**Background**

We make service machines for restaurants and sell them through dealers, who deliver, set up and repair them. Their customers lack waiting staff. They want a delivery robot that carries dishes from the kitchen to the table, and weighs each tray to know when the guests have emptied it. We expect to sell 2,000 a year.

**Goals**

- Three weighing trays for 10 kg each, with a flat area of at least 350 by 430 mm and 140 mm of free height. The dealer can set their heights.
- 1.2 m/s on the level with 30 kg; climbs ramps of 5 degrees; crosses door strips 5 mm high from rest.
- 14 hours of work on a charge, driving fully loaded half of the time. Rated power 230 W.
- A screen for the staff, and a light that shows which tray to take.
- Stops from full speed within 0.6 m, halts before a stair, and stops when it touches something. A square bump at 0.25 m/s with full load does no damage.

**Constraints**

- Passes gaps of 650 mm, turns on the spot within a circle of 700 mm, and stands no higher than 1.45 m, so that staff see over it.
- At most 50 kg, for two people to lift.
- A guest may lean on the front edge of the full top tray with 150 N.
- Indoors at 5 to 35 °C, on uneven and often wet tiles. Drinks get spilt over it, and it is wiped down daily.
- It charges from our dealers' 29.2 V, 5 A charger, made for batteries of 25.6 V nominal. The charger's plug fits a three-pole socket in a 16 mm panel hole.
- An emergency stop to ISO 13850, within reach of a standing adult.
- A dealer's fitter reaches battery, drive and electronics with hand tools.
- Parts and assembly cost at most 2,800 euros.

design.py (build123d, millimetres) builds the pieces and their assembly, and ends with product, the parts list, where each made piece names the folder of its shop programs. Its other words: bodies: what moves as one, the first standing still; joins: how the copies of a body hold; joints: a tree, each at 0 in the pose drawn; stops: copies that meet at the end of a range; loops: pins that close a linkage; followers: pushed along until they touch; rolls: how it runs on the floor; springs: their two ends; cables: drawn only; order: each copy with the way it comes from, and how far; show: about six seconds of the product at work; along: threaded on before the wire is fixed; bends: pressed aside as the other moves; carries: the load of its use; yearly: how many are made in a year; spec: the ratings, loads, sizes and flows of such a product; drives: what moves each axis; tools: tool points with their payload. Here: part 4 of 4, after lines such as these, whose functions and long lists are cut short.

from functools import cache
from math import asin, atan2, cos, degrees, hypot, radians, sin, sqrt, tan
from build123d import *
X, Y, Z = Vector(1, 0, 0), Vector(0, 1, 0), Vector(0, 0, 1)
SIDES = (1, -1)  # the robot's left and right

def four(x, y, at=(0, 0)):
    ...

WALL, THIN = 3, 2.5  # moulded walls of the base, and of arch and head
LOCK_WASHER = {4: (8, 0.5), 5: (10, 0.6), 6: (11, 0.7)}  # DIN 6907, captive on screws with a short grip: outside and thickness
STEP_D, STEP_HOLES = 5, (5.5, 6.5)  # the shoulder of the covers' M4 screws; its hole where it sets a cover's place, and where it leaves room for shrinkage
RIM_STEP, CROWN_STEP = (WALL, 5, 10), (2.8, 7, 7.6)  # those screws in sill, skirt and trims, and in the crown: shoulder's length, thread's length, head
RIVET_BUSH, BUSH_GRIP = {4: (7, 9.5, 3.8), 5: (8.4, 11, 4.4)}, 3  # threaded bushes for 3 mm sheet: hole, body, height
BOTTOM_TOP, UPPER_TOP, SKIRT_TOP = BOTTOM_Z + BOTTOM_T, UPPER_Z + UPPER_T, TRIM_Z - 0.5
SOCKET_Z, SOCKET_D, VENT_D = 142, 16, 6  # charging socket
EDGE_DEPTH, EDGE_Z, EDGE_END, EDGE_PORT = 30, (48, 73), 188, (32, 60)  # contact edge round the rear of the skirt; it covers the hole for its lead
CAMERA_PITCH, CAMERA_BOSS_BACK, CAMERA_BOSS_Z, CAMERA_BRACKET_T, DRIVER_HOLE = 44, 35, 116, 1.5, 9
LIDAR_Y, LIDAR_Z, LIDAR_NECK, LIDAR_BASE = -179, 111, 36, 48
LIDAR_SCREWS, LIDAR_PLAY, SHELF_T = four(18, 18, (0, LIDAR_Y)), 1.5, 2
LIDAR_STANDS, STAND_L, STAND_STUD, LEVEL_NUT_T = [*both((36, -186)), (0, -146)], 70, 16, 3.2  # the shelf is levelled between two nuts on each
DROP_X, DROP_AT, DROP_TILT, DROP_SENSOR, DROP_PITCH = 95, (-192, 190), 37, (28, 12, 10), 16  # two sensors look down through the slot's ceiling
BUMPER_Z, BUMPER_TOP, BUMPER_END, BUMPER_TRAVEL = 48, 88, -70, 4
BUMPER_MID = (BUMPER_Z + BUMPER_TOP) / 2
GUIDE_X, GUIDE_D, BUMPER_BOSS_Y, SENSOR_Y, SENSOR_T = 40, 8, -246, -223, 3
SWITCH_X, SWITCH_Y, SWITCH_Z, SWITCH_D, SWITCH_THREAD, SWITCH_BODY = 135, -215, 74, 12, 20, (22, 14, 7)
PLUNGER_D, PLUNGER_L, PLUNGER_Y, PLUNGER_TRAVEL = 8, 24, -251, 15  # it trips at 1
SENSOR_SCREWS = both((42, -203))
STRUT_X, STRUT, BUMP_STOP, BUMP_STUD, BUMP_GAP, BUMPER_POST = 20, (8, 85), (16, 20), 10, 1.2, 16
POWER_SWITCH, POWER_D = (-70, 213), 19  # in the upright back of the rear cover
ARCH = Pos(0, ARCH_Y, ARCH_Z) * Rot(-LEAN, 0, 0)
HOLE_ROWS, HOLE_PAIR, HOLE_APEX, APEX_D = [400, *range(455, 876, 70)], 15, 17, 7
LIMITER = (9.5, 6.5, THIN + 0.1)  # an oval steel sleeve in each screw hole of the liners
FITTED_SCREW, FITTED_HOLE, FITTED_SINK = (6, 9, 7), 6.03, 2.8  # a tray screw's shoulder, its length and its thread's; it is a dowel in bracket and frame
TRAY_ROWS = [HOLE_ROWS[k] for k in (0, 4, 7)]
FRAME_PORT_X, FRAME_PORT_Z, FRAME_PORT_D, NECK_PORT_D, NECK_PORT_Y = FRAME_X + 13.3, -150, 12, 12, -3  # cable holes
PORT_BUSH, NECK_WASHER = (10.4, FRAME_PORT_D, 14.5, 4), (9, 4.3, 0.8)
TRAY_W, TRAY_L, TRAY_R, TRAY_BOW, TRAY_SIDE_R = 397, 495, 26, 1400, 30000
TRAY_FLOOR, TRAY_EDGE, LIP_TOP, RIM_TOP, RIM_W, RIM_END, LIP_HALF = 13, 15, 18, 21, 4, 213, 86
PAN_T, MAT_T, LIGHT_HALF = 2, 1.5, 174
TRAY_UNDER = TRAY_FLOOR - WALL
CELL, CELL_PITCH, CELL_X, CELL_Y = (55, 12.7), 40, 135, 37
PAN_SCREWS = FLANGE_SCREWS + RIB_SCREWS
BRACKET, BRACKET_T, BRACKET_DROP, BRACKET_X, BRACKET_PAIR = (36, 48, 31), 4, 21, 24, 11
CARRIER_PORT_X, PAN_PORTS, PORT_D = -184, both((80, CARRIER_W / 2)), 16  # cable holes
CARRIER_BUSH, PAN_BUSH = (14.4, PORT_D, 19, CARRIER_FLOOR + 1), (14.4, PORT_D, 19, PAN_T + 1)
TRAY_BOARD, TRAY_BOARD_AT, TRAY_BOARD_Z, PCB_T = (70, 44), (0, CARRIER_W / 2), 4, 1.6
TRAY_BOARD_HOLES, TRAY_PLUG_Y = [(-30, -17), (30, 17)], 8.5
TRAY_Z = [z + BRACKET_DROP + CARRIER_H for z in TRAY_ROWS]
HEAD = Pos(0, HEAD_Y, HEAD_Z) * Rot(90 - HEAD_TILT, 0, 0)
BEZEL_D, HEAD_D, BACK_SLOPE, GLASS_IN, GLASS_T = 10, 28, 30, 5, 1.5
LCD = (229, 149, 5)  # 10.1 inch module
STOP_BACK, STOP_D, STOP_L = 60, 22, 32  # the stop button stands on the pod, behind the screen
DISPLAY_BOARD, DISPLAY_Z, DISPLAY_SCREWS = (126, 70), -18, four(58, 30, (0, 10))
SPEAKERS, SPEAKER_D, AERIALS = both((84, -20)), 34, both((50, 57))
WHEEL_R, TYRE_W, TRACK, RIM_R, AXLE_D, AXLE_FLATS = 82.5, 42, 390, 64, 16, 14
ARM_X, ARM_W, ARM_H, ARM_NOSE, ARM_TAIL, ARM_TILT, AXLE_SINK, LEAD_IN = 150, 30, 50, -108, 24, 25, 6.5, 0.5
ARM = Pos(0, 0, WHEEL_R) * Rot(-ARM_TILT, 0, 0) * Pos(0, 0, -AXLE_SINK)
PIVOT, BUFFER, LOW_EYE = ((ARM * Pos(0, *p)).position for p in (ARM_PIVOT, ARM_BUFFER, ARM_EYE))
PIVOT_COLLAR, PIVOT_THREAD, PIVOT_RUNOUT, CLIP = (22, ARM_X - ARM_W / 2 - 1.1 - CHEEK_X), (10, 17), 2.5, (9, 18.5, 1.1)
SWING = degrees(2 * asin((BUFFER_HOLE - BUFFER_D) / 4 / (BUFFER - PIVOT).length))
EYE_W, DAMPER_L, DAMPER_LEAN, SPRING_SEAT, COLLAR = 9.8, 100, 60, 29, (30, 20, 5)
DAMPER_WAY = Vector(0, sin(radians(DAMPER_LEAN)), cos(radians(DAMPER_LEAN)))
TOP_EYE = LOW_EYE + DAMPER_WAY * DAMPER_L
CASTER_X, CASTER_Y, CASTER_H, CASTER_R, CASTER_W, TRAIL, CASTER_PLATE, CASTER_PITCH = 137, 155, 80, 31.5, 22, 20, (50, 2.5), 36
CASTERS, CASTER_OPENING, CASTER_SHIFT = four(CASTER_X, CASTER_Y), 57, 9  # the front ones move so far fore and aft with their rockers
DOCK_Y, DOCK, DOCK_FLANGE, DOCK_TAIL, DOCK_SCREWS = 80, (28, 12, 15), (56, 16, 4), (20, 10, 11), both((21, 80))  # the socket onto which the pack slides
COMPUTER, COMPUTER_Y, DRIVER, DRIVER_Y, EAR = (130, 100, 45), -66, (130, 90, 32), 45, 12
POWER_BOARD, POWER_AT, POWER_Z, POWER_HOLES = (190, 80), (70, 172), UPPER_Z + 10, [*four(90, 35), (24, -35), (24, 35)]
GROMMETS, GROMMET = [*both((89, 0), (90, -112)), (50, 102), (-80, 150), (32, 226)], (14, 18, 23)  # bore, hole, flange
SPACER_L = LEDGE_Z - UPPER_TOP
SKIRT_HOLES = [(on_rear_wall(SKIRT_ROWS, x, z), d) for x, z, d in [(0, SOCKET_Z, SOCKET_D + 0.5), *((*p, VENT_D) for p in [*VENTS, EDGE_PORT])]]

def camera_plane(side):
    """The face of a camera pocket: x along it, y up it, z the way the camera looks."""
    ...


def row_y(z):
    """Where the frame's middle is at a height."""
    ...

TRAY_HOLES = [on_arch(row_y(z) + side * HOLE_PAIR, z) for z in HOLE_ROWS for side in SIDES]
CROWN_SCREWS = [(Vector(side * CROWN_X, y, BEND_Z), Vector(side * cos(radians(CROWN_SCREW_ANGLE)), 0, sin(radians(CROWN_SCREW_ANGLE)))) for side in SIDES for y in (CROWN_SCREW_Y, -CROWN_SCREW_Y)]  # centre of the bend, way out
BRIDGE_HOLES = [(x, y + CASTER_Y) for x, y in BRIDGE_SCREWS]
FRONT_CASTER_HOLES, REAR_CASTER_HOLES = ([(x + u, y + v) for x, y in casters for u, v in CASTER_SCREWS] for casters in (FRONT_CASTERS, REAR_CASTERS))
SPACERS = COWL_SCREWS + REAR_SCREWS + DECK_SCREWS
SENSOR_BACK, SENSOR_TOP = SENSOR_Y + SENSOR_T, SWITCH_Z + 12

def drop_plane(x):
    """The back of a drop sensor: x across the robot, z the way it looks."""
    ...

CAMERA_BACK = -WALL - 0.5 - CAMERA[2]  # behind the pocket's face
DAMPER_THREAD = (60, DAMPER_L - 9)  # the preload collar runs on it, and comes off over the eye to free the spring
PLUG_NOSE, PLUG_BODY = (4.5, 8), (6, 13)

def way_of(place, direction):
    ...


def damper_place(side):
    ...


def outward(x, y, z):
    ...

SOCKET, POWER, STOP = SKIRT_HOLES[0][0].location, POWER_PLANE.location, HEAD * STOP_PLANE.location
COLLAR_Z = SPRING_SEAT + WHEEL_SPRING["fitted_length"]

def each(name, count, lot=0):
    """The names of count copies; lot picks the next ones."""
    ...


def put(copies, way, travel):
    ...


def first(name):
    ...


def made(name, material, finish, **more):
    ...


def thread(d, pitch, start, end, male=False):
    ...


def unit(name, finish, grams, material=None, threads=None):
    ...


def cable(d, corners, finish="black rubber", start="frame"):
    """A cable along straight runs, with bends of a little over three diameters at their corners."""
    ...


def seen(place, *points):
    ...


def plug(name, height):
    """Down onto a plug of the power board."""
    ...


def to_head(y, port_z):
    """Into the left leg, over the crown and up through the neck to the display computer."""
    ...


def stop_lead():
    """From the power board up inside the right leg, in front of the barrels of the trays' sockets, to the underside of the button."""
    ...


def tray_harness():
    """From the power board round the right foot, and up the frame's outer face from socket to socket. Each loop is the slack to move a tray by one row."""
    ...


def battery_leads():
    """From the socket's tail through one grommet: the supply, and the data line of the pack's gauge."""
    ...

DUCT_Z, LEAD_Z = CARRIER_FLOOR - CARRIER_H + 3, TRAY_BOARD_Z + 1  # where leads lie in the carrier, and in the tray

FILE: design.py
def tray_lead(row, z):
    """From the tray's plug through the carrier and the pan to its board."""
    y, duct, gap, (u, v) = row_y(row), z + DUCT_Z, z + LEAD_Z, PAN_PORTS[1]
    way = [(CARRIER_PORT_X - 6, y, row + HOLE_APEX + 1), (CARRIER_PORT_X + 5, y, duct), (-166, y, duct), (-153, v, duct), (u - 7, v, duct), (u + 6, v, gap)]
    return cable(3, way + [(-TRAY_BOARD[0] / 2, TRAY_BOARD_AT[1], gap)])


PAIR = ((0.8, "red rubber"), (-0.8, "black rubber"))  # two leads side by side


def tray_wires(z):
    duct, gap, (w, h), (u, mid) = z + DUCT_Z, z + LEAD_Z, TRAY_BOARD, PAN_PORTS[0]
    foot, lane = CELL_Y - CELL_PITCH / 2, 3.2
    way = [(CELL_X - CELL[1] / 2, foot, duct), (CELL_X - 20, foot, duct), (u + 18, lane, duct), (u + 7, lane, duct), (u - 6, lane, gap), (w / 2 + 10, TRAY_PLUG_Y, gap), (w / 2, TRAY_PLUG_Y, gap)]
    wires = [cable(2, [(i * x, mid + j * y, level) for x, y, level in way], "grey rubber") for i, j in four(1, 1)]
    light = [(19 - TRAY_L / 2, z + TRAY_UNDER - 1.2), (-200, z + PAN_T + 0.9), (mid - h / 2 - 12, z + PAN_T + 0.9), (mid - h / 2, gap)]
    return wires + [cable(1.2, [(x, *p) for p in light], finish) for x, finish in PAIR]


def camera_lead(side):
    x, y = GROMMETS[2][0], GROMMETS[2][1]
    start = seen(camera_plane(side).location, (0, 0, CAMERA_BACK), (0, 0, CAMERA_BACK - 22))
    return cable(4, [*start, (side * (x + 2), y + 2, 98), (side * (x + 2), y + 2, 207), (side * COMPUTER[0] / 2, y + 20, 207)])


def drop_lead(side):
    """From a drop sensor's inner end to the front of the computer."""
    start = seen(drop_plane(side * DROP_X).location, *((-side * (DROP_SENSOR[0] / 2 + out), 0, DROP_SENSOR[2] / 2) for out in (0, 38)))
    return cable(3, [*start, (side * 38, -150, 204), (side * 38, COMPUTER_Y - COMPUTER[1] / 2, 204)], "grey rubber")


def bumper_leads():
    """From switch to switch along the foot of the sensor bracket, and from the right one to the power board."""
    x, y, z, (u, v) = SWITCH_X - SWITCH_BODY[0] / 2, SWITCH_Y + SWITCH_BODY[2] / 2, SWITCH_Z + 4, (GROMMETS[3][0] + 2, GROMMETS[3][1] - 3)
    half = [(x, y, z - 6), (x - 40, y - 2, z - 6), (GUIDE_X + 22, SENSOR_BACK + 7, BOTTOM_TOP + SENSOR_T + 2)]
    lead = [(-x, y, z), (-56, y, z), (-56, v - 4, z), (u, v, z), (u, v, 250), (-30, 95, 250), *plug("bumper", 238)]
    return [cable(3, corners, "yellow rubber") for corners in (half + [(-a, b, c) for a, b, c in half[::-1]], lead)]


def caster(n):
    return [f"Caster {part}-{n}" for part in ("plate", "fork", "wheel")]


def caster_screws(copies):
    """They go up beside the fork, and then in under its plate."""
    return [{"put": copies[k::2], "path": [(0, 0, -12), (side * 8, 0, 0), (0, 0, -CASTER_H)]} for k, side in enumerate(SIDES)]


def side_module(k, side):
    """Cheek, rocker, front caster and damper of one side."""
    out, n, name, ahead = X * side, k + 1, NAMES[k], -way_of(ARM, Y)
    arm = [first(f"Swing arm-{n}"), put(f"Pivot bush-{2 * k + 1}", X, 20), put(f"Pivot bush-{2 * k + 2}", -X, 20),
           put(f"{name.capitalize()} caster arm-1", ahead, 15), put(each("Nose screw", 4, k), ahead, 25), put(caster(n), -Z, 20), *caster_screws(each("Front caster screw", 4, k)),
           {"group": f"{name} damper", "steps": [{"put": [f"Damper body-{n}", f"Damper rod-{n}"]}, put(f"Wheel spring-{n}", DAMPER_WAY, 90), put(f"Preload collar-{n}", DAMPER_WAY, 30)]},
           put(f"@{name} damper", way_of(ARM, Z), 30), put(f"Eye pin-{n}", -out, 35)]
    module = [first(f"Cheek-{n}"), put(each("Pivot pin", 2, k), out, 25), put(each("Pivot nut", 2, k), -out, 20), put(f"Buffer-{n}", out, 45),
              put(f"@{name} arm", out, 70), put(each("Pivot clip", 2, k), -way_of(outward(0, 0, 0)[k], X), 15),
              put(f"Eye spacer-{n}", DAMPER_WAY, 25), put(f"Eye screw-{n}", out, 40), put(f"Eye nut-{n}", -out, 15)]
    return [{"group": f"{name} arm", "steps": arm}, {"group": f"{name} module", "steps": module}, put(f"@{name} module", Z, 160)]


def motor_steps(k):
    """From below, through the bottom plate."""
    n, under = k + 1, -way_of(ARM, Z)
    motor = [f"Hub stator-{n}", f"Hub rotor-{n}", f"Tyre-{n}", *each("Hub bearing", 2, k)]
    return [{"put": motor, "path": [tuple(under * AXLE_FLATS), (0, 0, -150)]}, {"put": [f"Axle plate-{n}"], "path": [tuple(under * 8), (0, 0, -70)]}, put(each("Axle screw", 4, k), under, 20)]


SENSOR_BUSHES = each("Rivet bush", len(SENSOR_SCREWS), 2)
BRIDGE_BUSHES = [c for c in each("Rivet bush", len(BRIDGE_HOLES + SENSOR_SCREWS + REAR_CASTER_HOLES)) if c not in SENSOR_BUSHES]


def bridge_steps():
    steps = [first("Caster bridge-1"), put(BRIDGE_BUSHES, Z, 10), put(each("Post", 2), Z, 20), put(each("Post screw", 2), -Z, 20),
             put(caster(3), -Z, 20), put(caster(4), -Z, 20), *caster_screws(each("Caster screw", 8))]
    return [{"group": "rear casters", "steps": steps}, put("@rear casters", Z, 40)]


def drop_steps(k):
    n, look = k + 1, drop_plane(0).z_dir
    steps = [first(f"Drop sensor bracket-{n}"), put(f"Drop sensor-{n}", look, 15), put(each("Drop sensor screw", 2, k), -look, 20)]
    return [{"group": f"drop sensor {n}", "steps": steps}, put(f"@drop sensor {n}", Z, 20), put(each("Drop bracket screw", 2, k), Z, 20)]


def switch_steps(k):
    steps = [{"put": [f"Bumper switch-{k + 1}", f"Switch plunger-{k + 1}"]}, put(f"Switch nut-{2 * k + 1}", -Y, 40)]
    return [{"group": f"switch {k + 1}", "steps": steps}, put(f"@switch {k + 1}", Y, 40), put(f"Switch nut-{2 * k + 2}", -Y, 35)]


def camera_steps(k, side):
    n, look = k + 1, camera_plane(side).z_dir
    steps = [first(f"Camera bracket-{n}"), put(f"Depth camera-{n}", look, 15), put(each("Camera screw", 2, k), -look, 30)]
    return [{"group": f"camera {n}", "steps": steps}, put(f"@camera {n}", -Z, 90), put(each("Camera bracket screw", 2, k), -Z, 20)]


def tray_steps(k):
    n = k + 1
    top = [first(f"Tray top-{n}"), put([f"Diffuser-{n}", f"LED strip-{n}"], -Z, 20)]
    pan = [first(f"Tray pan-{n}"), put(each("Tray board standoff", 2, k), -Z, 10), put([f"Tray board-{n}", *each("Pan bush", 2, k)], Z, 15), put(each("Tray board screw", 2, k), Z, 10)]
    tray = [first(f"Tray carrier-{n}"), put(f"Carrier cap-{2 * k + 1}", X, 15), put(f"Carrier cap-{2 * k + 2}", -X, 15), put(each("Tray bracket", 2, k), -Z, 15), put(each("Carrier screw", 4, k), -Z, 35),
            put(f"Carrier bush-{n}", Z, 12), put(each("Load cell", 4, k), Z, 15), put(each("Cell screw", 4, k), -Z, 20), put(f"@pan {n}", Z, 15),
            put(each("Cell washer", 4, k), Z, 10), put(each("Tray spar", 2, k), Z, 15),
            put(each("Spar screw", 4, k), Z, 20), put(f"@top {n}", Z, 25), put(each("Pan screw", len(PAN_SCREWS), k), -Z, 15), put(f"Mat-{n}", Z, 15)]
    return [{"group": f"top {n}", "steps": top}, {"group": f"pan {n}", "steps": pan}, {"group": f"tray {n}", "steps": tray}, put(f"@tray {n}", -Y, 450),
            put(each("Tray screw", 2, 2 * k), -X, 40), put(each("Tray screw", 2, 2 * k + 1), X, 40), {"put": [f"Tray plug-{n}"], "path": [(PLUG_NOSE[1] + LIMITER[2] + BRACKET_T + 1, 0, 0), (0, 0, -30)]}]


def leg_steps(k, side):
    name, inside = NAMES[k].capitalize(), -X * side
    liner = {"group": f"{NAMES[k]} liner", "steps": [first(f"{name} leg liner-1"), put(each("Limiter", len(TRAY_HOLES), k), inside, 10)]}
    return [put(f"{name} leg shell-1", -inside, 50), liner, put(f"@{NAMES[k]} liner", inside, 30), put(each("Leg screw", 3, k) + each("Leg top screw", 2, k), inside, 30)]


def foot_steps(k, side):
    return [put(each("Foot dowel", 2, k), -X * side, 15), put(f"Foot-{k + 1}", -X * side, 15), put(each("Frame screw", 4, k), -X * side, 50)]


GREY, LIGHT, DARK, COPPER = "#74777c plastic", "#a9adb2 plastic", "#43464b plastic", "#dba073 paint"
HUB, DAMPER, CASTER = "6.5 inch brushless hub motor 24 V 115 W with Hall sensors, encoder, two 6003 bearings and tyre", "coil-over damper, 100 between eyes", "plate swivel caster 63 mm, polyurethane, 400 N"
LIMIT = "long-stroke plunger switch M12, normally closed, 30 V 3 A, 1 mm to trip and 14 beyond"
ARCH_UP, HEAD_UP, HEAD_OUT = way_of(ARCH, Z), way_of(HEAD, Y), way_of(HEAD, Z)
NAMES, CASTER_NAMES = ("left", "right"), ("front left", "front right", "rear left", "rear right")
# These screws have a locking patch where they go into metal, or a nut with a nylon insert.
SCREWS = {"ISO7380 M3x5": ["Tray board screw", "Leg socket screw"], "ISO7380 M3x6": ["Camera screw", "Lidar screw", "Drop sensor screw"], "ISO7380 M3x8": ["Power board screw"],
          "ISO7380 M4x8": ["Upper cheek screw", "Carrier screw"], "ISO7380 M4x10": ["Lower cheek screw", "Cover screw", "Pod screw"], "ISO7380 M4x12": ["Deck screw", "Shelf screw"],
          "ISO7380 M4x25": ["Neck screw"], "ISO7380 M5x10": ["Caster screw"], "ISO7380 M5x12": ["Chassis screw", "Cell screw"], "ISO7380 M5x25": ["Strut screw"],
          "ISO7380 M6x12": ["Foot bolt"], "ISO4762 M6x16": ["Axle screw", "Nose screw"], "ISO4762 M5x45": ["Guide screw"],
          "TAPPING 2.9x8": ["Camera bracket screw", "Display screw"], "TAPPING 2.9x9.5": ["Head screw", "Pan screw"],
          "TAPPING 2.9x13": ["Leg screw", "Crown top screw"], "TAPPING 2.9x22": ["Leg top screw"], "TAPPING 3.5x13": ["Fascia screw"], "ISO4032 M4": ["Levelling nut"], "ISO7040 M6": ["Eye nut"],
          "CLINCH M6": ["Foot nut"], "ISO7040 M10": ["Pivot nut"], "ISO7089 M4": ["Neck washer"], "ISO7089 M5": ["Guide washer", "Cell washer"], "DIN6799 9": ["Pivot clip"],
          "ISO2338 6x12": ["Foot dowel"], "ISO2338 8x30": ["Eye pin"], "INSERT M5x8": ["Bumper insert"], "STANDOFF M3x10": ["Power board standoff"], "STANDOFF M3x4": ["Tray board standoff"]}

# Screws that clamp thin metal, on lock washers: name, diameter, pitch, length and grams
LOCK_SCREWS = [("Strap screw", 4, 0.7, 6, 1.2), ("Drop bracket screw", 4, 0.7, 6, 1.2), ("Lid screw", 4, 0.7, 8, 1.4), ("Case screw", 4, 0.7, 8, 1.4),
               ("Front caster screw", 5, 0.8, 8, 2.4), ("Frame screw", 6, 1, 14, 4.8), ("Post screw", 6, 1, 16, 5.2)]

product = {
    "name": "Restaurant delivery robot with three weighing trays",
    "yearly": 2000,
    "pieces": {
        **made("Sill", "PC-ABS", DARK), **made("Fascia", "PC-ABS", DARK), **made("Bumper", "PC-ABS", "#4b4a51 plastic"), **made("Skirt", "PC-ABS", "#7d8288 plastic"),
        **made("Front trim", "ABS", COPPER), **made("Rear trim", "ABS", COPPER), **made("Cowl", "PC-ABS", GREY), **made("Port cap", "TPE", GREY),
        **made("Rear cover", "PC-ABS", "#3a3d42 plastic"), **made("Deck", "PC-ABS", LIGHT),
        **made("Left leg shell", "PC-ABS", GREY), **made("Right leg shell", "PC-ABS", GREY), **made("Left leg liner", "PC-ABS", "#8c8f94 plastic"), **made("Right leg liner", "PC-ABS", "#8c8f94 plastic"),
        **made("Crown shell", "PC-ABS", GREY), **made("Crown liner", "PC-ABS", "#8c8f94 plastic"), **made("Bezel", "PC-ABS", "#9a9da3 plastic"), **made("Head back", "PC-ABS", GREY),
        **made("Tray top", "PC-ABS", "#505257 plastic"), **made("Diffuser", "PC", "#9ad2ff plastic"), **made("Mat", "silicone", "#6c6e72 rubber"),
        **made("Tray pan", "aluminium 5052-H32", "#505257 paint"), **made("Tray carrier", "aluminium 6061-T6", "#505257 paint"), **made("Tray bracket", "aluminium A380", "#505257 paint"),
        **made("Carrier cap", "ABS", "#505257 plastic"), **made("Tray spar", "aluminium 6061-T6", "aluminium"), **made("Tray board", "FR4", "green"), **made("Power board", "FR4", "green"),
        **made("Arch frame", "aluminium 6063-T6", "aluminium"), **made("Foot", "mild steel S235", "zinc steel"), **made("Head bracket", "mild steel S235", "zinc steel"),
        **made("Bottom plate", "aluminium 6061-T6", "black anodised aluminium"), **made("Upper plate", "aluminium 6061-T6", "black anodised aluminium"),
        **made("Caster bridge", "mild steel S235", "zinc steel"), **made("Cheek", "mild steel S235", "zinc steel"), **made("Post", "aluminium 6061-T6", "aluminium"),
        **made("Swing arm", "aluminium 6061-T6", "aluminium"), **made("Axle plate", "structural steel S355", "zinc steel"),
        **made("Left caster arm", "mild steel S235", "zinc steel"), **made("Right caster arm", "mild steel S235", "zinc steel"),
        **made("Bumper post", "aluminium 6061-T6", "aluminium"), **made("Drop sensor bracket", "aluminium 5052-H32", "aluminium"),
        **made("Pivot pin", "steel C45", "blackened steel", threads=[thread(PIVOT_THREAD[0], 1.5, (0, 0, -PIVOT_THREAD[1]), (0, 0, -PIVOT_RUNOUT), True)]),
        **made("Eye spacer", "aluminium 6061-T6", "aluminium"), **made("Guide sleeve", "stainless steel 303", "stainless steel"),
        **made("Wheel spring", "spring steel", "blackened steel"), **made("Bumper spring", "stainless steel 304", "stainless steel"),
        **made("Sensor bracket", "mild steel S235", "zinc steel"), **made("Lidar shelf", "aluminium 5052-H32", "aluminium"), **made("Camera bracket", "aluminium 5052-H32", "aluminium"),
        **made("Battery lid", "aluminium 5052-H32", "aluminium"), **made("Battery strap", "aluminium 5052-H32", "aluminium"),
        **{name: {"bought": standard, **({"finish": "blackened steel"} if "screw" in name else {})} for standard, names in SCREWS.items() for name in names},
        **{name: unit(f"button head screw M{d} x {length} with a captive serrated lock washer", "blackened steel", grams, "steel", [thread(d, pitch, (0, 0, 0), (0, 0, LOCK_WASHER[d][1] - length), True)])
           for name, d, pitch, length, grams in LOCK_SCREWS},
        **{name: unit(f"button head shoulder screw {STEP_D} x {shoulder}, M4 x {length}, head {head}", "blackened steel", 1.7, "steel", [thread(4, 0.7, (0, 0, -shoulder), (0, 0, -shoulder - length), True)])
           for name, (shoulder, length, head) in (("Skirt screw", RIM_STEP), ("Trim screw", RIM_STEP), ("Crown screw", CROWN_STEP))},
        "Hub stator": unit(HUB, "steel", 1150), "Hub rotor": unit(HUB, "aluminium", 1000), "Hub bearing": unit(HUB, "steel", 40), "Tyre": unit(HUB, "black rubber", 380, "rubber"),
        "Damper body": unit(DAMPER, "black anodised aluminium", 48, threads=[thread(COLLAR[1], 1, *((0, 0, z) for z in DAMPER_THREAD), True)]), "Damper rod": unit(DAMPER, "steel", 35),
        "Preload collar": unit("slotted ring nut M20 x 1", "black anodised aluminium", 5, "aluminium", [thread(COLLAR[1], 1, (0, 0, 0), (0, 0, COLLAR[2]))]),
        "Caster plate": unit(CASTER, "zinc steel", 90), "Caster fork": unit(CASTER, "zinc steel", 100), "Caster wheel": unit(CASTER, "#5a5a5a rubber", 80),
        "Pivot bush": unit("flanged plain bush 12 x 14 x 13", "bronze", 6, "bronze"), "Guide bush": unit("flanged plain bush 8 x 10 x 15", "bronze", 4, "bronze"),
        "Buffer": unit("rubber sleeve 11.6 x 15 x 32", "black rubber", 3, "rubber"), "Grommet": unit("split cable grommet 14 in 18", "black rubber", 2, "rubber"),
        **{name: unit(f"split snap-in cable bush {size[0]:g} in {size[1]:g}, {size[3]:g} long", "black plastic", 0.3, "PA6")
           for name, size in (("Cable bush", PORT_BUSH), ("Carrier bush", CARRIER_BUSH), ("Pan bush", PAN_BUSH))},
        "Limiter": unit("knurled oval compression limiter 9.5 x 11.7 x 2.6, for a shank of 6", "zinc steel", 0.9, "steel"), "Deck seal": unit("self-adhesive EPDM foam strip 3 x 6", "black foam", 3, "foam"),
        "Leg socket": unit("sealed four-pole socket IP67 2 A, keyed, 8 mm barrel, moulded onto its harness", "black plastic", 3),
        "Tray plug": unit("sealed four-pole snap-in plug IP67 2 A, keyed, 6 mm, moulded onto its lead", "black plastic", 1.5),
        "Tray screw": unit("low head shoulder screw 6 f9 x 9, M5 x 7", "blackened steel", 4.5, "steel", [thread(5, 0.8, (0, 0, -FITTED_SCREW[1]), (0, 0, -sum(FITTED_SCREW[1:])), True)]),
        "Socket screw": unit("wide head shoulder screw 4 x 5.5, M3 x 4", "zinc steel", 2.5, "steel", [thread(3, 0.5, (0, 0, 0), (0, 0, -DOCK_FLANGE[2]), True)]),
        "Socket grommet": unit("vibration grommet 4 in 10, 30 Shore A", "black rubber", 0.5, "rubber"),
        "Bump stop": unit("polyurethane bump stop 16 x 20, 90 Shore A, 420 N/mm, on a steel foot with an M5 stud", "black rubber", 8, "rubber", [thread(5, 0.8, (0, 0, 0), (0, 0, -BUMP_STUD), True)]),
        "Bumper strut": unit("hexagon spacer M5 x 85, both ends female", "zinc steel", 33, "steel", [thread(5, 0.8, (0, 0, z), (0, 0, z + way * 12)) for z, way in ((0, 1), (STRUT[1], -1))]),
        "Lidar stand": unit("hexagon spacer M4 x 70, female and a stud of 16", "zinc steel", 24, "steel",
                            [thread(4, 0.7, (0, 0, 0), (0, 0, 10)), thread(4, 0.7, (0, 0, STAND_L), (0, 0, STAND_L + STAND_STUD), True)]),
        "Drop sensor": unit("time-of-flight drop sensor, 8 x 8 zones over 45 degrees, 5 V 0.25 W, USB", "black plastic", 5,
                            threads=[thread(3, 0.5, (side * DROP_PITCH / 2, 0, 0), (side * DROP_PITCH / 2, 0, 6)) for side in SIDES]),
        "Spar screw": unit("extra low head screw M5 x 10", "blackened steel", 2, "steel", [thread(5, 0.8, (0, 0, 0), (0, 0, -10), True)]),
        **{name: unit(f"serrated rivet bush M{d} for 3 mm sheet", "zinc steel", grams, "steel", [thread(d, pitch, (0, 0, 1 - BUSH_GRIP), (0, 0, RIVET_BUSH[d][2]))])
           for name, d, pitch, grams in (("Rivet bush", 5, 0.8, 3.4), ("Pod bush", 4, 0.7, 2.3))},
        "Eye screw": unit("ISO 7379 shoulder screw 8 x 25, M6", "blackened steel", 17, "steel", [thread(6, 1, (0, 0, 0), (0, 0, -11), True)]),
        "Spacer": unit("hexagon spacer M4 x 70, male and female", "aluminium", 8, "aluminium", [thread(4, 0.7, (0, 0, 0), (0, 0, -6), True), thread(4, 0.7, (0, 0, SPACER_L), (0, 0, SPACER_L - 10))]),
        "Battery": unit("LiFePO4 battery pack 25.6 V 20 Ah with protection board, thermistor and RS-485 charge gauge", "#24476e plastic", 4800),
        "Battery socket": unit("blind-mate drawer socket with a tapered nose, for floating mount, two poles 30 A and two for data", "black plastic", 18,
                               threads=[thread(3, 0.5, (x, 0, 0), (x, 0, -DOCK_FLANGE[2])) for x, _ in DOCK_SCREWS]),
        "Battery pad": unit("self-adhesive foam pad 120 x 80 x 3", "black foam", 4, "foam"),
        "Computer": unit("fanless ARM navigation computer 9-36 V 6 W with inertial unit", "black anodised aluminium", 650),
        "Motor driver": unit("two-channel servo driver for hub motors 24 V, 15 A peak each, CAN, with a logic supply of 1.5 W, two quick-stop inputs, a limit input for each way and dynamic braking", "aluminium", 420),
        "Lidar": unit("2D lidar 5 V 2 W, USB", "black plastic", 110, threads=[thread(3, 0.5, (x, y - LIDAR_Y, 0), (x, y - LIDAR_Y, 8)) for x, y in LIDAR_SCREWS]),
        "Depth camera": unit("structured-light depth camera 5 V 1.5 W, USB", "#62676e plastic", 45, threads=[thread(3, 0.5, (side * CAMERA_PITCH / 2, 0, 0), (side * CAMERA_PITCH / 2, 0, 7)) for side in SIDES]),
        "Bumper switch": unit(LIMIT, "black plastic", 14, threads=[thread(SWITCH_D, 1, (0, 0, 0), (0, 0, SWITCH_THREAD), True)]), "Switch plunger": unit(LIMIT, "steel", 3),
        "Contact edge": unit("self-adhesive hollow rubber contact edge 25 x 30, curved to the skirt, normally closed, 30 V, 4 mm to trip and 11 beyond", "black rubber", 250, "rubber"),
        "Stop button": unit("emergency stop button 22 mm, latching, two normally closed contacts 30 V 3 A", "red plastic", 45, threads=[thread(STOP_D, 1, (0, 0, 0), (0, 0, -12), True)]),
        "Power switch": unit("latching power switch 19 mm 30 V 5 A, IP65", "stainless steel", 22, threads=[thread(POWER_D, 1, (0, 0, 0), (0, 0, -12), True)]),
        "Charging socket": unit("three-pole charging socket 16 mm 30 V 7 A", "steel", 15, threads=[thread(SOCKET_D, 1, (0, 0, 0), (0, 0, -12), True)]),
        **{name: unit(f"panel nut M{d} x 1", "steel", 3, "steel", [thread(d, 1, (0, 0, 0), (0, 0, 3))]) for name, d in (("Switch nut", SWITCH_D), ("Stop button nut", STOP_D), ("Power switch nut", POWER_D), ("Socket nut", SOCKET_D))},
        "Load cell": unit("bar load cell 50 kg, 55 x 12.7 x 12.7, 1 kilohm bridge, output matched to 0.1 %", "aluminium", 22, "aluminium",
                          [thread(5, 0.8, (i * CELL_PITCH / 2, 0, 0), (i * CELL_PITCH / 2, 0, CELL[1])) for i in SIDES]),
        "LED strip": unit("self-adhesive side-emitting LED strip, blue, 5 V 1 W", "white plastic", 6),
        "Touch screen": unit("10.1 inch LCD touch screen with bonded cover glass 12 V 3 W", "#4a4a54 plastic", 390),
        "Display computer": unit("ARM display computer board 12 V 2 W with Wi-Fi and amplifier", "green plastic", 90),
        "Speaker": unit("loudspeaker 34 mm 4 ohm 2 W", "black plastic", 14), "Aerial": unit("self-adhesive Wi-Fi aerial", "black plastic", 1),
    },
    "bodies": {
        "frame": [],
        **{f"{name} arm": [f"Swing arm-{k + 1}", f"Hub stator-{k + 1}", f"Axle plate-{k + 1}", f"Eye pin-{k + 1}", *each("Pivot bush", 2, k), *each("Axle screw", 4, k),
                           f"{name.capitalize()} caster arm-1", *each("Nose screw", 4, k), f"Caster plate-{k + 1}", *each("Front caster screw", 4, k)] for k, name in enumerate(NAMES)},
        **{f"{name} wheel": [f"Hub rotor-{k + 1}", f"Tyre-{k + 1}", *each("Hub bearing", 2, k)] for k, name in enumerate(NAMES)},  # the bearings' inner rings stay with the shaft
        **{f"{name} damper": [f"Damper body-{k + 1}", f"Preload collar-{k + 1}"] for k, name in enumerate(NAMES)},
        **{f"{name} damper rod": [f"Damper rod-{k + 1}"] for k, name in enumerate(NAMES)},
        **{f"{name} fork": [f"Caster fork-{k + 1}"] for k, name in enumerate(CASTER_NAMES)},
        **{f"{name} caster wheel": [f"Caster wheel-{k + 1}"] for k, name in enumerate(CASTER_NAMES)},
        "bumper": ["Bumper-1", *(copy for name in ("Bumper insert", "Guide sleeve", "Guide washer", "Guide screw") for copy in each(name, 2))],
        **{f"{name} plunger": [f"Switch plunger-{k + 1}"] for k, name in enumerate(NAMES)},
    },
    "joins": [
        *([f"Eye pin-{n}", f"Swing arm-{n}", "press"] for n in (1, 2)), *([f"Buffer-{n}", f"Pivot pin-{2 * n}", "press"] for n in (1, 2)),
        # plain bushes are sold 0.03 to 0.05 over their H7 seats, and drawn at the seats' size
        *([f"Pivot bush-{k + 1}", f"Swing arm-{k // 2 + 1}", "press"] for k in range(4)), *([c, "Sensor bracket-1", "press"] for c in each("Guide bush", 2)),
        *([c, "Arch frame-1", "press"] for c in each("Foot dowel", 4)),
        # inserts and limiters are knurled and melted in
        *([c, "Bumper-1", "press"] for c in each("Bumper insert", 2)),
        *([c, f"{name.capitalize()} leg liner-1", "press"] for k, name in enumerate(NAMES) for c in each("Limiter", len(TRAY_HOLES), k)),
        # standoffs and the feet's nuts are clinched, and rivet bushes riveted over, in their sheets
        *([c, "Upper plate-1", "press"] for c in each("Power board standoff", len(POWER_HOLES)) + each("Foot nut", 8)),
        *([c, f"Tray pan-{k + 1}", "press"] for k in range(3) for c in each("Tray board standoff", 2, k)),
        *([c, "Caster bridge-1", "press"] for c in BRIDGE_BUSHES), *([c, "Sensor bracket-1", "press"] for c in SENSOR_BUSHES),
        *([c, "Head bracket-1", "press"] for c in each("Pod bush", 4)),
        # cable bushes hold by barbs, and the trays' plugs by their seals and catches, which aren't drawn
        *([c, "Arch frame-1", "press"] for c in each("Cable bush", 2)), ["Cable bush-3", "Head bracket-1", "press"],
        *([f"Tray plug-{n}", f"Leg socket-{n}", "press"] for n in (1, 2, 3)),
        *([f"Carrier bush-{n}", f"Tray carrier-{n}", "press"] for n in (1, 2, 3)), *([c, f"Tray pan-{k + 1}", "press"] for k in range(3) for c in each("Pan bush", 2, k)),
        ["Port cap-1", "Cowl-1", "snap"], *([c, f"Tray carrier-{k + 1}", "glue"] for k in range(3) for c in each("Carrier cap", 2, k)),
        # what is glued from here on sticks by adhesive tape
        ["Battery pad-1", "Battery strap-1", "glue"], ["Deck seal-1", "Deck-1", "glue"], ["Contact edge-1", "Skirt-1", "glue"], ["Touch screen-1", "Bezel-1", "glue"], *([c, "Head back-1", "glue"] for c in each("Speaker", 2) + each("Aerial", 2)),
        *([f"{name}-{n}", f"Tray top-{n}", how] for n in (1, 2, 3) for name, how in (("Diffuser", "glue"), ("LED strip", "glue"), ("Mat", "rests"))),
    ],
    "joints": [
        *(joint for name, side in zip(NAMES, SIDES) for joint in (
            {"name": f"{name} swing", "type": "hinge", "on": "frame", "moves": f"{name} arm", "at": PIVOT + X * (side * ARM_X), "axis": -X, "range": (-SWING, SWING)},
            {"name": f"{name} wheel", "type": "hinge", "on": f"{name} arm", "moves": f"{name} wheel", "at": (side * TRACK / 2, 0, WHEEL_R), "axis": X},
            {"name": f"{name} damper eye", "type": "hinge", "on": "frame", "moves": f"{name} damper", "at": TOP_EYE + X * (side * ARM_X), "axis": X},
            {"name": f"{name} damper stroke", "type": "slide", "on": f"{name} damper", "moves": f"{name} damper rod", "at": LOW_EYE + X * (side * ARM_X), "axis": DAMPER_WAY, "range": (-14, 14)})),
        *(joint for name, (x, y), carrier in zip(CASTER_NAMES, CASTERS, ("left arm", "right arm", "frame", "frame")) for joint in (
            {"name": f"{name} swivel", "type": "hinge", "on": carrier, "moves": f"{name} fork", "at": (x, y, CASTER_H - 6), "axis": Z},
            {"name": f"{name} caster", "type": "hinge", "on": f"{name} fork", "moves": f"{name} caster wheel", "at": (x, y + TRAIL, CASTER_R), "axis": X})),
        {"name": "bumper", "type": "slide", "on": "frame", "moves": "bumper", "at": (0, SENSOR_Y, BUMPER_MID), "axis": Y, "range": (0, BUMPER_TRAVEL)},  # its wings bend as well
        *({"name": f"{name} switch", "type": "slide", "on": "frame", "moves": f"{name} plunger", "at": (side * SWITCH_X, SENSOR_Y, SWITCH_Z), "axis": Y, "range": (0, PLUNGER_TRAVEL)} for name, side in zip(NAMES, SIDES)),
    ],
    "loops": [{"between": [f"{name} damper rod", f"{name} arm"], "at": LOW_EYE + X * (side * ARM_X), "axis": X} for name, side in zip(NAMES, SIDES)],
    "stops": [
        *({"joint": f"{name} swing", "at": at, "between": [f"Swing arm-{k + 1}", f"Buffer-{k + 1}"]} for k, name in enumerate(NAMES) for at in (-SWING, SWING)),
        {"joint": "bumper", "at": 0, "between": ["Guide washer-1", "Guide bush-1"]}, {"joint": "bumper", "at": BUMPER_TRAVEL, "between": ["Guide sleeve-1", "Guide bush-1"]},
    ],
    "bends": [[copy, "Bumper-1"] for copy in each("Bump stop", 2)],
    "followers": [{"joint": f"{name} switch", "between": [f"Switch plunger-{k + 1}", "Bumper-1"], "toward": -1} for k, name in enumerate(NAMES)],
    "springs": [
        *({"copy": f"Wheel spring-{k + 1}", "from": [f"{name} damper rod", (damper_place(side) * Pos(0, 0, SPRING_SEAT)).position],
           "to": [f"{name} damper", (damper_place(side) * Pos(0, 0, COLLAR_Z)).position]} for k, (name, side) in enumerate(zip(NAMES, SIDES))),
        *({"copy": f"Bumper spring-{k + 1}", "from": ["bumper", (side * GUIDE_X, BUMPER_BOSS_Y, BUMPER_MID)], "to": ["frame", (side * GUIDE_X, SENSOR_Y - 1, BUMPER_MID)]} for k, side in enumerate(SIDES)),
    ],
    "drives": [{"joint": f"{name} wheel", "by": [f"Hub stator-{k + 1}", f"Hub rotor-{k + 1}"], "rated": 5, "peak": 12, "speed": 834, "brake": False} for k, name in enumerate(NAMES)],
    "rolls": {"along": -Y, "wheels": [[f"{name} wheel", f"Tyre-{k + 1}"] for k, name in enumerate(NAMES)] + [[f"{name} caster", f"Caster wheel-{k + 1}"] for k, name in enumerate(CASTER_NAMES)]},
    "tools": [{"on": f"Tray top-{k + 1}", "at": (0, 0, z + TRAY_FLOOR), "payload_kg": 10} for k, z in enumerate(TRAY_Z)],
    "carries": [{"on": [copy], "newtons": 100} for copy in each("Tray top", 3)],
    # Supply rails
    #   25.6 V, 22 A at most: battery, through its socket and the 25 A fuse on the power board.
    #   The charging socket (29.2 V, 5 A) joins it through a 7 A fuse and blocking diodes, so that its pins are dead; its third pole bars driving.
    #   25.6 V drives, 8 A rated and 20 A peak: through two 30 A relays in series to the motor driver. A third, small relay first charges its capacitors through 180 ohms, and then opens.
    #   25.6 V logic, 1.6 A at most: through a 3 A fuse and the power switch to the computer (0.6 A), the driver's logic, the relays' coils and both converters.
    #   12 V, 1 A: converter on the power board, to the head and to the 5 V regulator of the board's own controller.    5 V, 0.9 A: converter for the trays alone, through a resettable fuse.
    #   The chassis is tied to the minus pole at one plated screw hole of the power board. No two of its sockets take the same plug.
    # Mean draw in watts: computer 6, lidar 2, cameras 3, drop sensors 0.5, screen 3, display computer 2, tray lights 1 (dimmed but for the tray that is served), boards 0.5, driver's logic 1.5,
    #   relays 0.7 (held on pulses), converters' loss 1, and 11.5 to drive fully loaded half of the time: 32.7, or 14 hours on nine tenths of the pack.
    # Stopping
    #   Each contact of the stop button feeds the coil of one main relay and one quick-stop input of the driver, and the second the precharge relay too. When it is struck the motors brake at 1.4 m/s2
    #   (0.9 s and 0.5 m from 1.2 m/s), and after 1 to 1.5 s, on their capacitors, both relays drop; either alone cuts the drives off. The board's controller reads the rail behind each relay, and won't start with a welded contact.
    #   Without its supply the driver shorts the windings. In service the computer keeps starts and stops to 0.5 m/s2.
    #   Both bumper switches lie in series on the driver's forward limit input: it brakes likewise, keeps its supply, and can back away.
    #   The contact edge lies on its reverse limit input, and leaves it free to drive forward. The computer backs at 0.1 m/s at most, and only along the path just driven.
    #   The drop sensors see the floor from 0.05 to 0.65 m ahead of the bumper, 0.79 m ahead of the casters; where it is missing, or a sensor is silent, the computer orders the same quick stop.
    # Drivers and inputs
    #   Hub motors with Hall sensors and encoders: one channel each of the motor driver, by the leads through their shafts; the driver hangs on the computer's CAN. No holding brakes, no fans.
    #   Lidar, depth cameras and drop sensors: USB of the computer, which also feeds them.    Display computer: Ethernet of the computer; it feeds screen, speakers and aerials.
    #   Load cells and LED strips: the tray boards, on an RS-485 bus of their own to the power board. A second bus joins its controller, the battery's gauge and, through its supply cable, the computer.
    #   Both buses are biased, terminated and clamped on the power board.
    "cables": [
        *battery_leads(),
        cable(7, [(DRIVER[0] / 2, 66, 206), (100, 66, 206), *plug("drive", 228)], "red rubber"),
        cable(3, [(DRIVER[0] / 2, 76, 198), (108, 76, 198), (104, 122, 219), *plug("control", 219)], "yellow rubber"),
        cable(5, [(COMPUTER[0] / 2, -50, 214), (126, -50, 214), *plug("computer", 226)]),
        cable(3, [(-40, COMPUTER_Y + COMPUTER[1] / 2, 204), (-40, DRIVER_Y - DRIVER[1] / 2, 204)], "grey rubber"),
        *(cable(6, [(side * (ARM_X - ARM_W / 2 + 6), 0, WHEEL_R), (side * GROMMETS[0][0], 0, WHEEL_R), (side * GROMMETS[0][0], 0, 212), (side * (GROMMETS[0][0] + 2), 42, 210), (side * DRIVER[0] / 2, 42, 206)], start=f"{name} arm") for name, side in zip(NAMES, SIDES)),
        cable(4, [(14, LIDAR_Y + LIDAR_BASE / 2, 120), (45, -140, 120), (GROMMETS[2][0] - 2, GROMMETS[2][1] - 2, 120), (GROMMETS[2][0] - 2, GROMMETS[2][1] - 2, 218), (COMPUTER[0] / 2, -102, 218)]),
        *(lead(side) for lead in (camera_lead, drop_lead) for side in SIDES),
        *bumper_leads(),
        cable(3, [SKIRT_HOLES[-1][0].origin, (*GROMMETS[6], EDGE_PORT[1]), (*GROMMETS[6], 210), *plug("edge", 210)], "yellow rubber"),
        stop_lead(),
        cable(3, [*seen(POWER, (0, 0, -32), (0, 0, -50)), *plug("power", 214)], "red rubber"),
        cable(4, [*seen(SOCKET, (0, 0, -24), (0, 0, -50)), (*GROMMETS[5], SOCKET_Z), (*GROMMETS[5], 224), *plug("charge", 224)], "red rubber"),
        cable(4, [*plug("head", 232)[::-1], (134, 100, 236), (138, -60, 240), *to_head(NECK_PORT_Y + 2.1, FRAME_PORT_Z - 2.2)], "red rubber"),
        cable(4, [(COMPUTER[0] / 2, -72, 222), (120, -72, 222), (150, -62, 245), *to_head(NECK_PORT_Y - 2.1, FRAME_PORT_Z + 2.2)], "blue rubber"),
        *tray_harness(),
        *(tray_lead(row, z) for row, z in zip(TRAY_ROWS, TRAY_Z)),
        *(wire for z in TRAY_Z for wire in tray_wires(z)),
        cable(1, seen(HEAD, (0, -20, DISPLAY_Z + PCB_T), (0, -20, -GLASS_T - LCD[2])), "white rubber"),
        *(cable(1.2, seen(HEAD, (side * (SPEAKERS[0][0] - 10), SPEAKERS[0][1] + y, -19), (side * DISPLAY_BOARD[0] / 2, y - 10, DISPLAY_Z + 0.8)), finish) for side in SIDES for y, finish in PAIR),
        *(cable(1.2, seen(HEAD, (side * 34, AERIALS[0][1], THIN - HEAD_D + 1), (side * 34, 45, DISPLAY_Z + 0.8))) for side in SIDES),
    ],
    "order": [
        first("Bottom plate-1"),
        *bridge_steps(), *side_module(0, 1), *side_module(1, -1), put(each("Lower cheek screw", 8), -Z, 15), *motor_steps(0), *motor_steps(1),
        {"group": "sensors", "steps": [
            first("Sensor bracket-1"), put(SENSOR_BUSHES, Z, 10), put(each("Guide bush", 2), -Y, 20), *switch_steps(0), *switch_steps(1), put(each("Bump stop", 2), -Y, 20), put(each("Bumper strut", 2), Y, 20),
            put(each("Guide sleeve", 2), -Y, 40), put(each("Bumper spring", 2), -Y, 40), {"group": "bumper", "steps": [first("Bumper-1"), put(each("Bumper insert", 2), Y, 15)]},
            put("@bumper", -Y, 220), put(each("Guide washer", 2), Y, 10), put(each("Guide screw", 2), Y, 50)]},
        put("@sensors", Z, 160), put(each("Chassis screw", 6), -Z, 15), put(each("Bumper post", 2), Z, 60), put(each("Strut screw", 2), Y, 35), put(each("Post screw", 2, 1), -Z, 20),
        put(each("Lidar stand", 3), Z, 60), put(each("Shelf screw", 3), -Z, 20), put(each("Levelling nut", 3), Z, 20),
        {"group": "lidar", "steps": [first("Lidar shelf-1"), put("Lidar-1", Z, 15), put(each("Lidar screw", 4), -Z, 12)]}, put("@lidar", Z, 30), put(each("Levelling nut", 3, 1), Z, 20),
        {"group": "strap", "steps": [first("Battery strap-1"), put(each("Socket grommet", 2), Z, 10), put(["Battery pad-1", "Battery socket-1"], -Z, 20), put(each("Socket screw", 2), Z, 15)]},
        put("@strap", Z, 160), put(each("Strap screw", 4), Z, 160),
        put("Sill-1", -Z, 50), put(each("Skirt screw", 6), -Z, 15),
        {"group": "fascia", "steps": [first("Fascia-1"), *camera_steps(0, 1), *camera_steps(1, -1)]}, put("@fascia", Z, 150),
        {"group": "upper plate", "steps": [
            first("Upper plate-1"), put(each("Power board standoff", len(POWER_HOLES)) + each("Foot nut", 8), -Z, 15), put(each("Grommet", len(GROMMETS)), Z, 15),
            put("Front trim-1", -Z, 30), put("Rear trim-1", -Z, 30), put(each("Trim screw", 12), -Z, 15), *drop_steps(0), *drop_steps(1)]},
        put("@upper plate", Z, 30), put(each("Post screw", 4, 1) + each("Upper cheek screw", 8) + each("Fascia screw", 4), Z, 25),
        {"group": "arch", "steps": [
            first("Arch frame-1"), put(each("Cable bush", 2), -way_of(ARCH, Y), 10), put("Crown liner-1", -ARCH_UP, 1000), *(put(each("Crown screw", 2, k), -way_of(ARCH, CROWN_SCREWS[2 * k][1]), 20) for k in (0, 1)),
            put(each("Leg socket", 3), -X, 30), put(each("Leg socket screw", 3), -X, 15), *foot_steps(0, 1), *foot_steps(1, -1)]},
        put("@arch", Z, 80), put(each("Foot bolt", 8), Z, 70),
        put(["Computer-1", "Motor driver-1", "Power board-1"], Z, 70), put(each("Case screw", 8) + each("Power board screw", len(POWER_HOLES)), Z, 60), put(each("Spacer", len(SPACERS)), Z, 80),
        {"group": "skirt", "steps": [first("Skirt-1"), put("Contact edge-1", Y, 30), put("Charging socket-1", way_of(SOCKET, Z), 30), put("Socket nut-1", -way_of(SOCKET, Z), 30)]},
        {"put": ["@skirt"], "path": [(0, 0, -6), (0, 280, 0)]}, put(each("Skirt screw", 6, 1), -Z, 15),
        *leg_steps(0, 1), *leg_steps(1, -1), put("Crown shell-1", ARCH_UP, 150), put(each("Crown top screw", 2), ARCH_UP, 20),
        {"group": "neck", "steps": [first("Head bracket-1"), put(each("Pod bush", 4), HEAD_OUT, 10)]},
        put("@neck", ARCH_UP, 20), put(each("Neck washer", 4) + ["Cable bush-3"], ARCH_UP, 60), put(each("Neck screw", 4), ARCH_UP, 60),
        {"group": "head back", "steps": [first("Head back-1"), put(each("Speaker", 2) + each("Aerial", 2), HEAD_OUT, 30), put("Stop button-1", way_of(STOP, Z), 40), put("Stop button nut-1", -way_of(STOP, Z), 35)]},
        put("@head back", HEAD_UP, 140), put(each("Pod screw", 4), -HEAD_OUT, 15), put("Display computer-1", HEAD_OUT, 30), put(each("Display screw", 4), HEAD_OUT, 20),
        {"group": "face", "steps": [first("Bezel-1"), put("Touch screen-1", HEAD_OUT, 15)]}, put("@face", HEAD_OUT, 20), put(each("Head screw", 4), -HEAD_OUT, 25),
        put("Cowl-1", -Y, 320), put("Port cap-1", X, 15),
        {"group": "rear cover", "steps": [first("Rear cover-1"), put("Power switch-1", way_of(POWER, Z), 40), put("Power switch nut-1", -way_of(POWER, Z), 35)]},
        put("@rear cover", Y, 260), put(each("Cover screw", 6), Z, 60),
        {"group": "deck", "steps": [first("Deck-1"), put("Deck seal-1", -Z, 20)]}, {"put": ["@deck"], "path": [(0, 0, 70), (0, 320, 0)]}, put(each("Deck screw", 3), Z, 40),
        *tray_steps(0), *tray_steps(1), *tray_steps(2),
        put("Battery-1", -Z, 140), put("Battery lid-1", -Z, 15), put(each("Lid screw", 4), -Z, 15),
    ],
    "show": [
        {"move": {"roll": 900}, "seconds": 2.5},
        {"move": {"bumper": BUMPER_TRAVEL}, "seconds": 0.3},
        {"move": {"bumper": 0}, "light": True, "seconds": 1},
        {"move": {**{f"{name} swivel": 180 for name in CASTER_NAMES}, "roll": 840}, "seconds": 0.7},
        {"move": {"roll": 0}, "seconds": 2},
    ],
    "spec": {"size": [515, 546, 1310], "grams": 38000, "volts": 25.6, "watts": 230, "run_hours": 14,
             "loads": [{"on": "Tray top-3", "newtons": 150, "way": -Z, "at": (0, 15 - TRAY_L / 2, TRAY_Z[2] + TRAY_FLOOR)}]},  # a hand that leans on the front edge
}
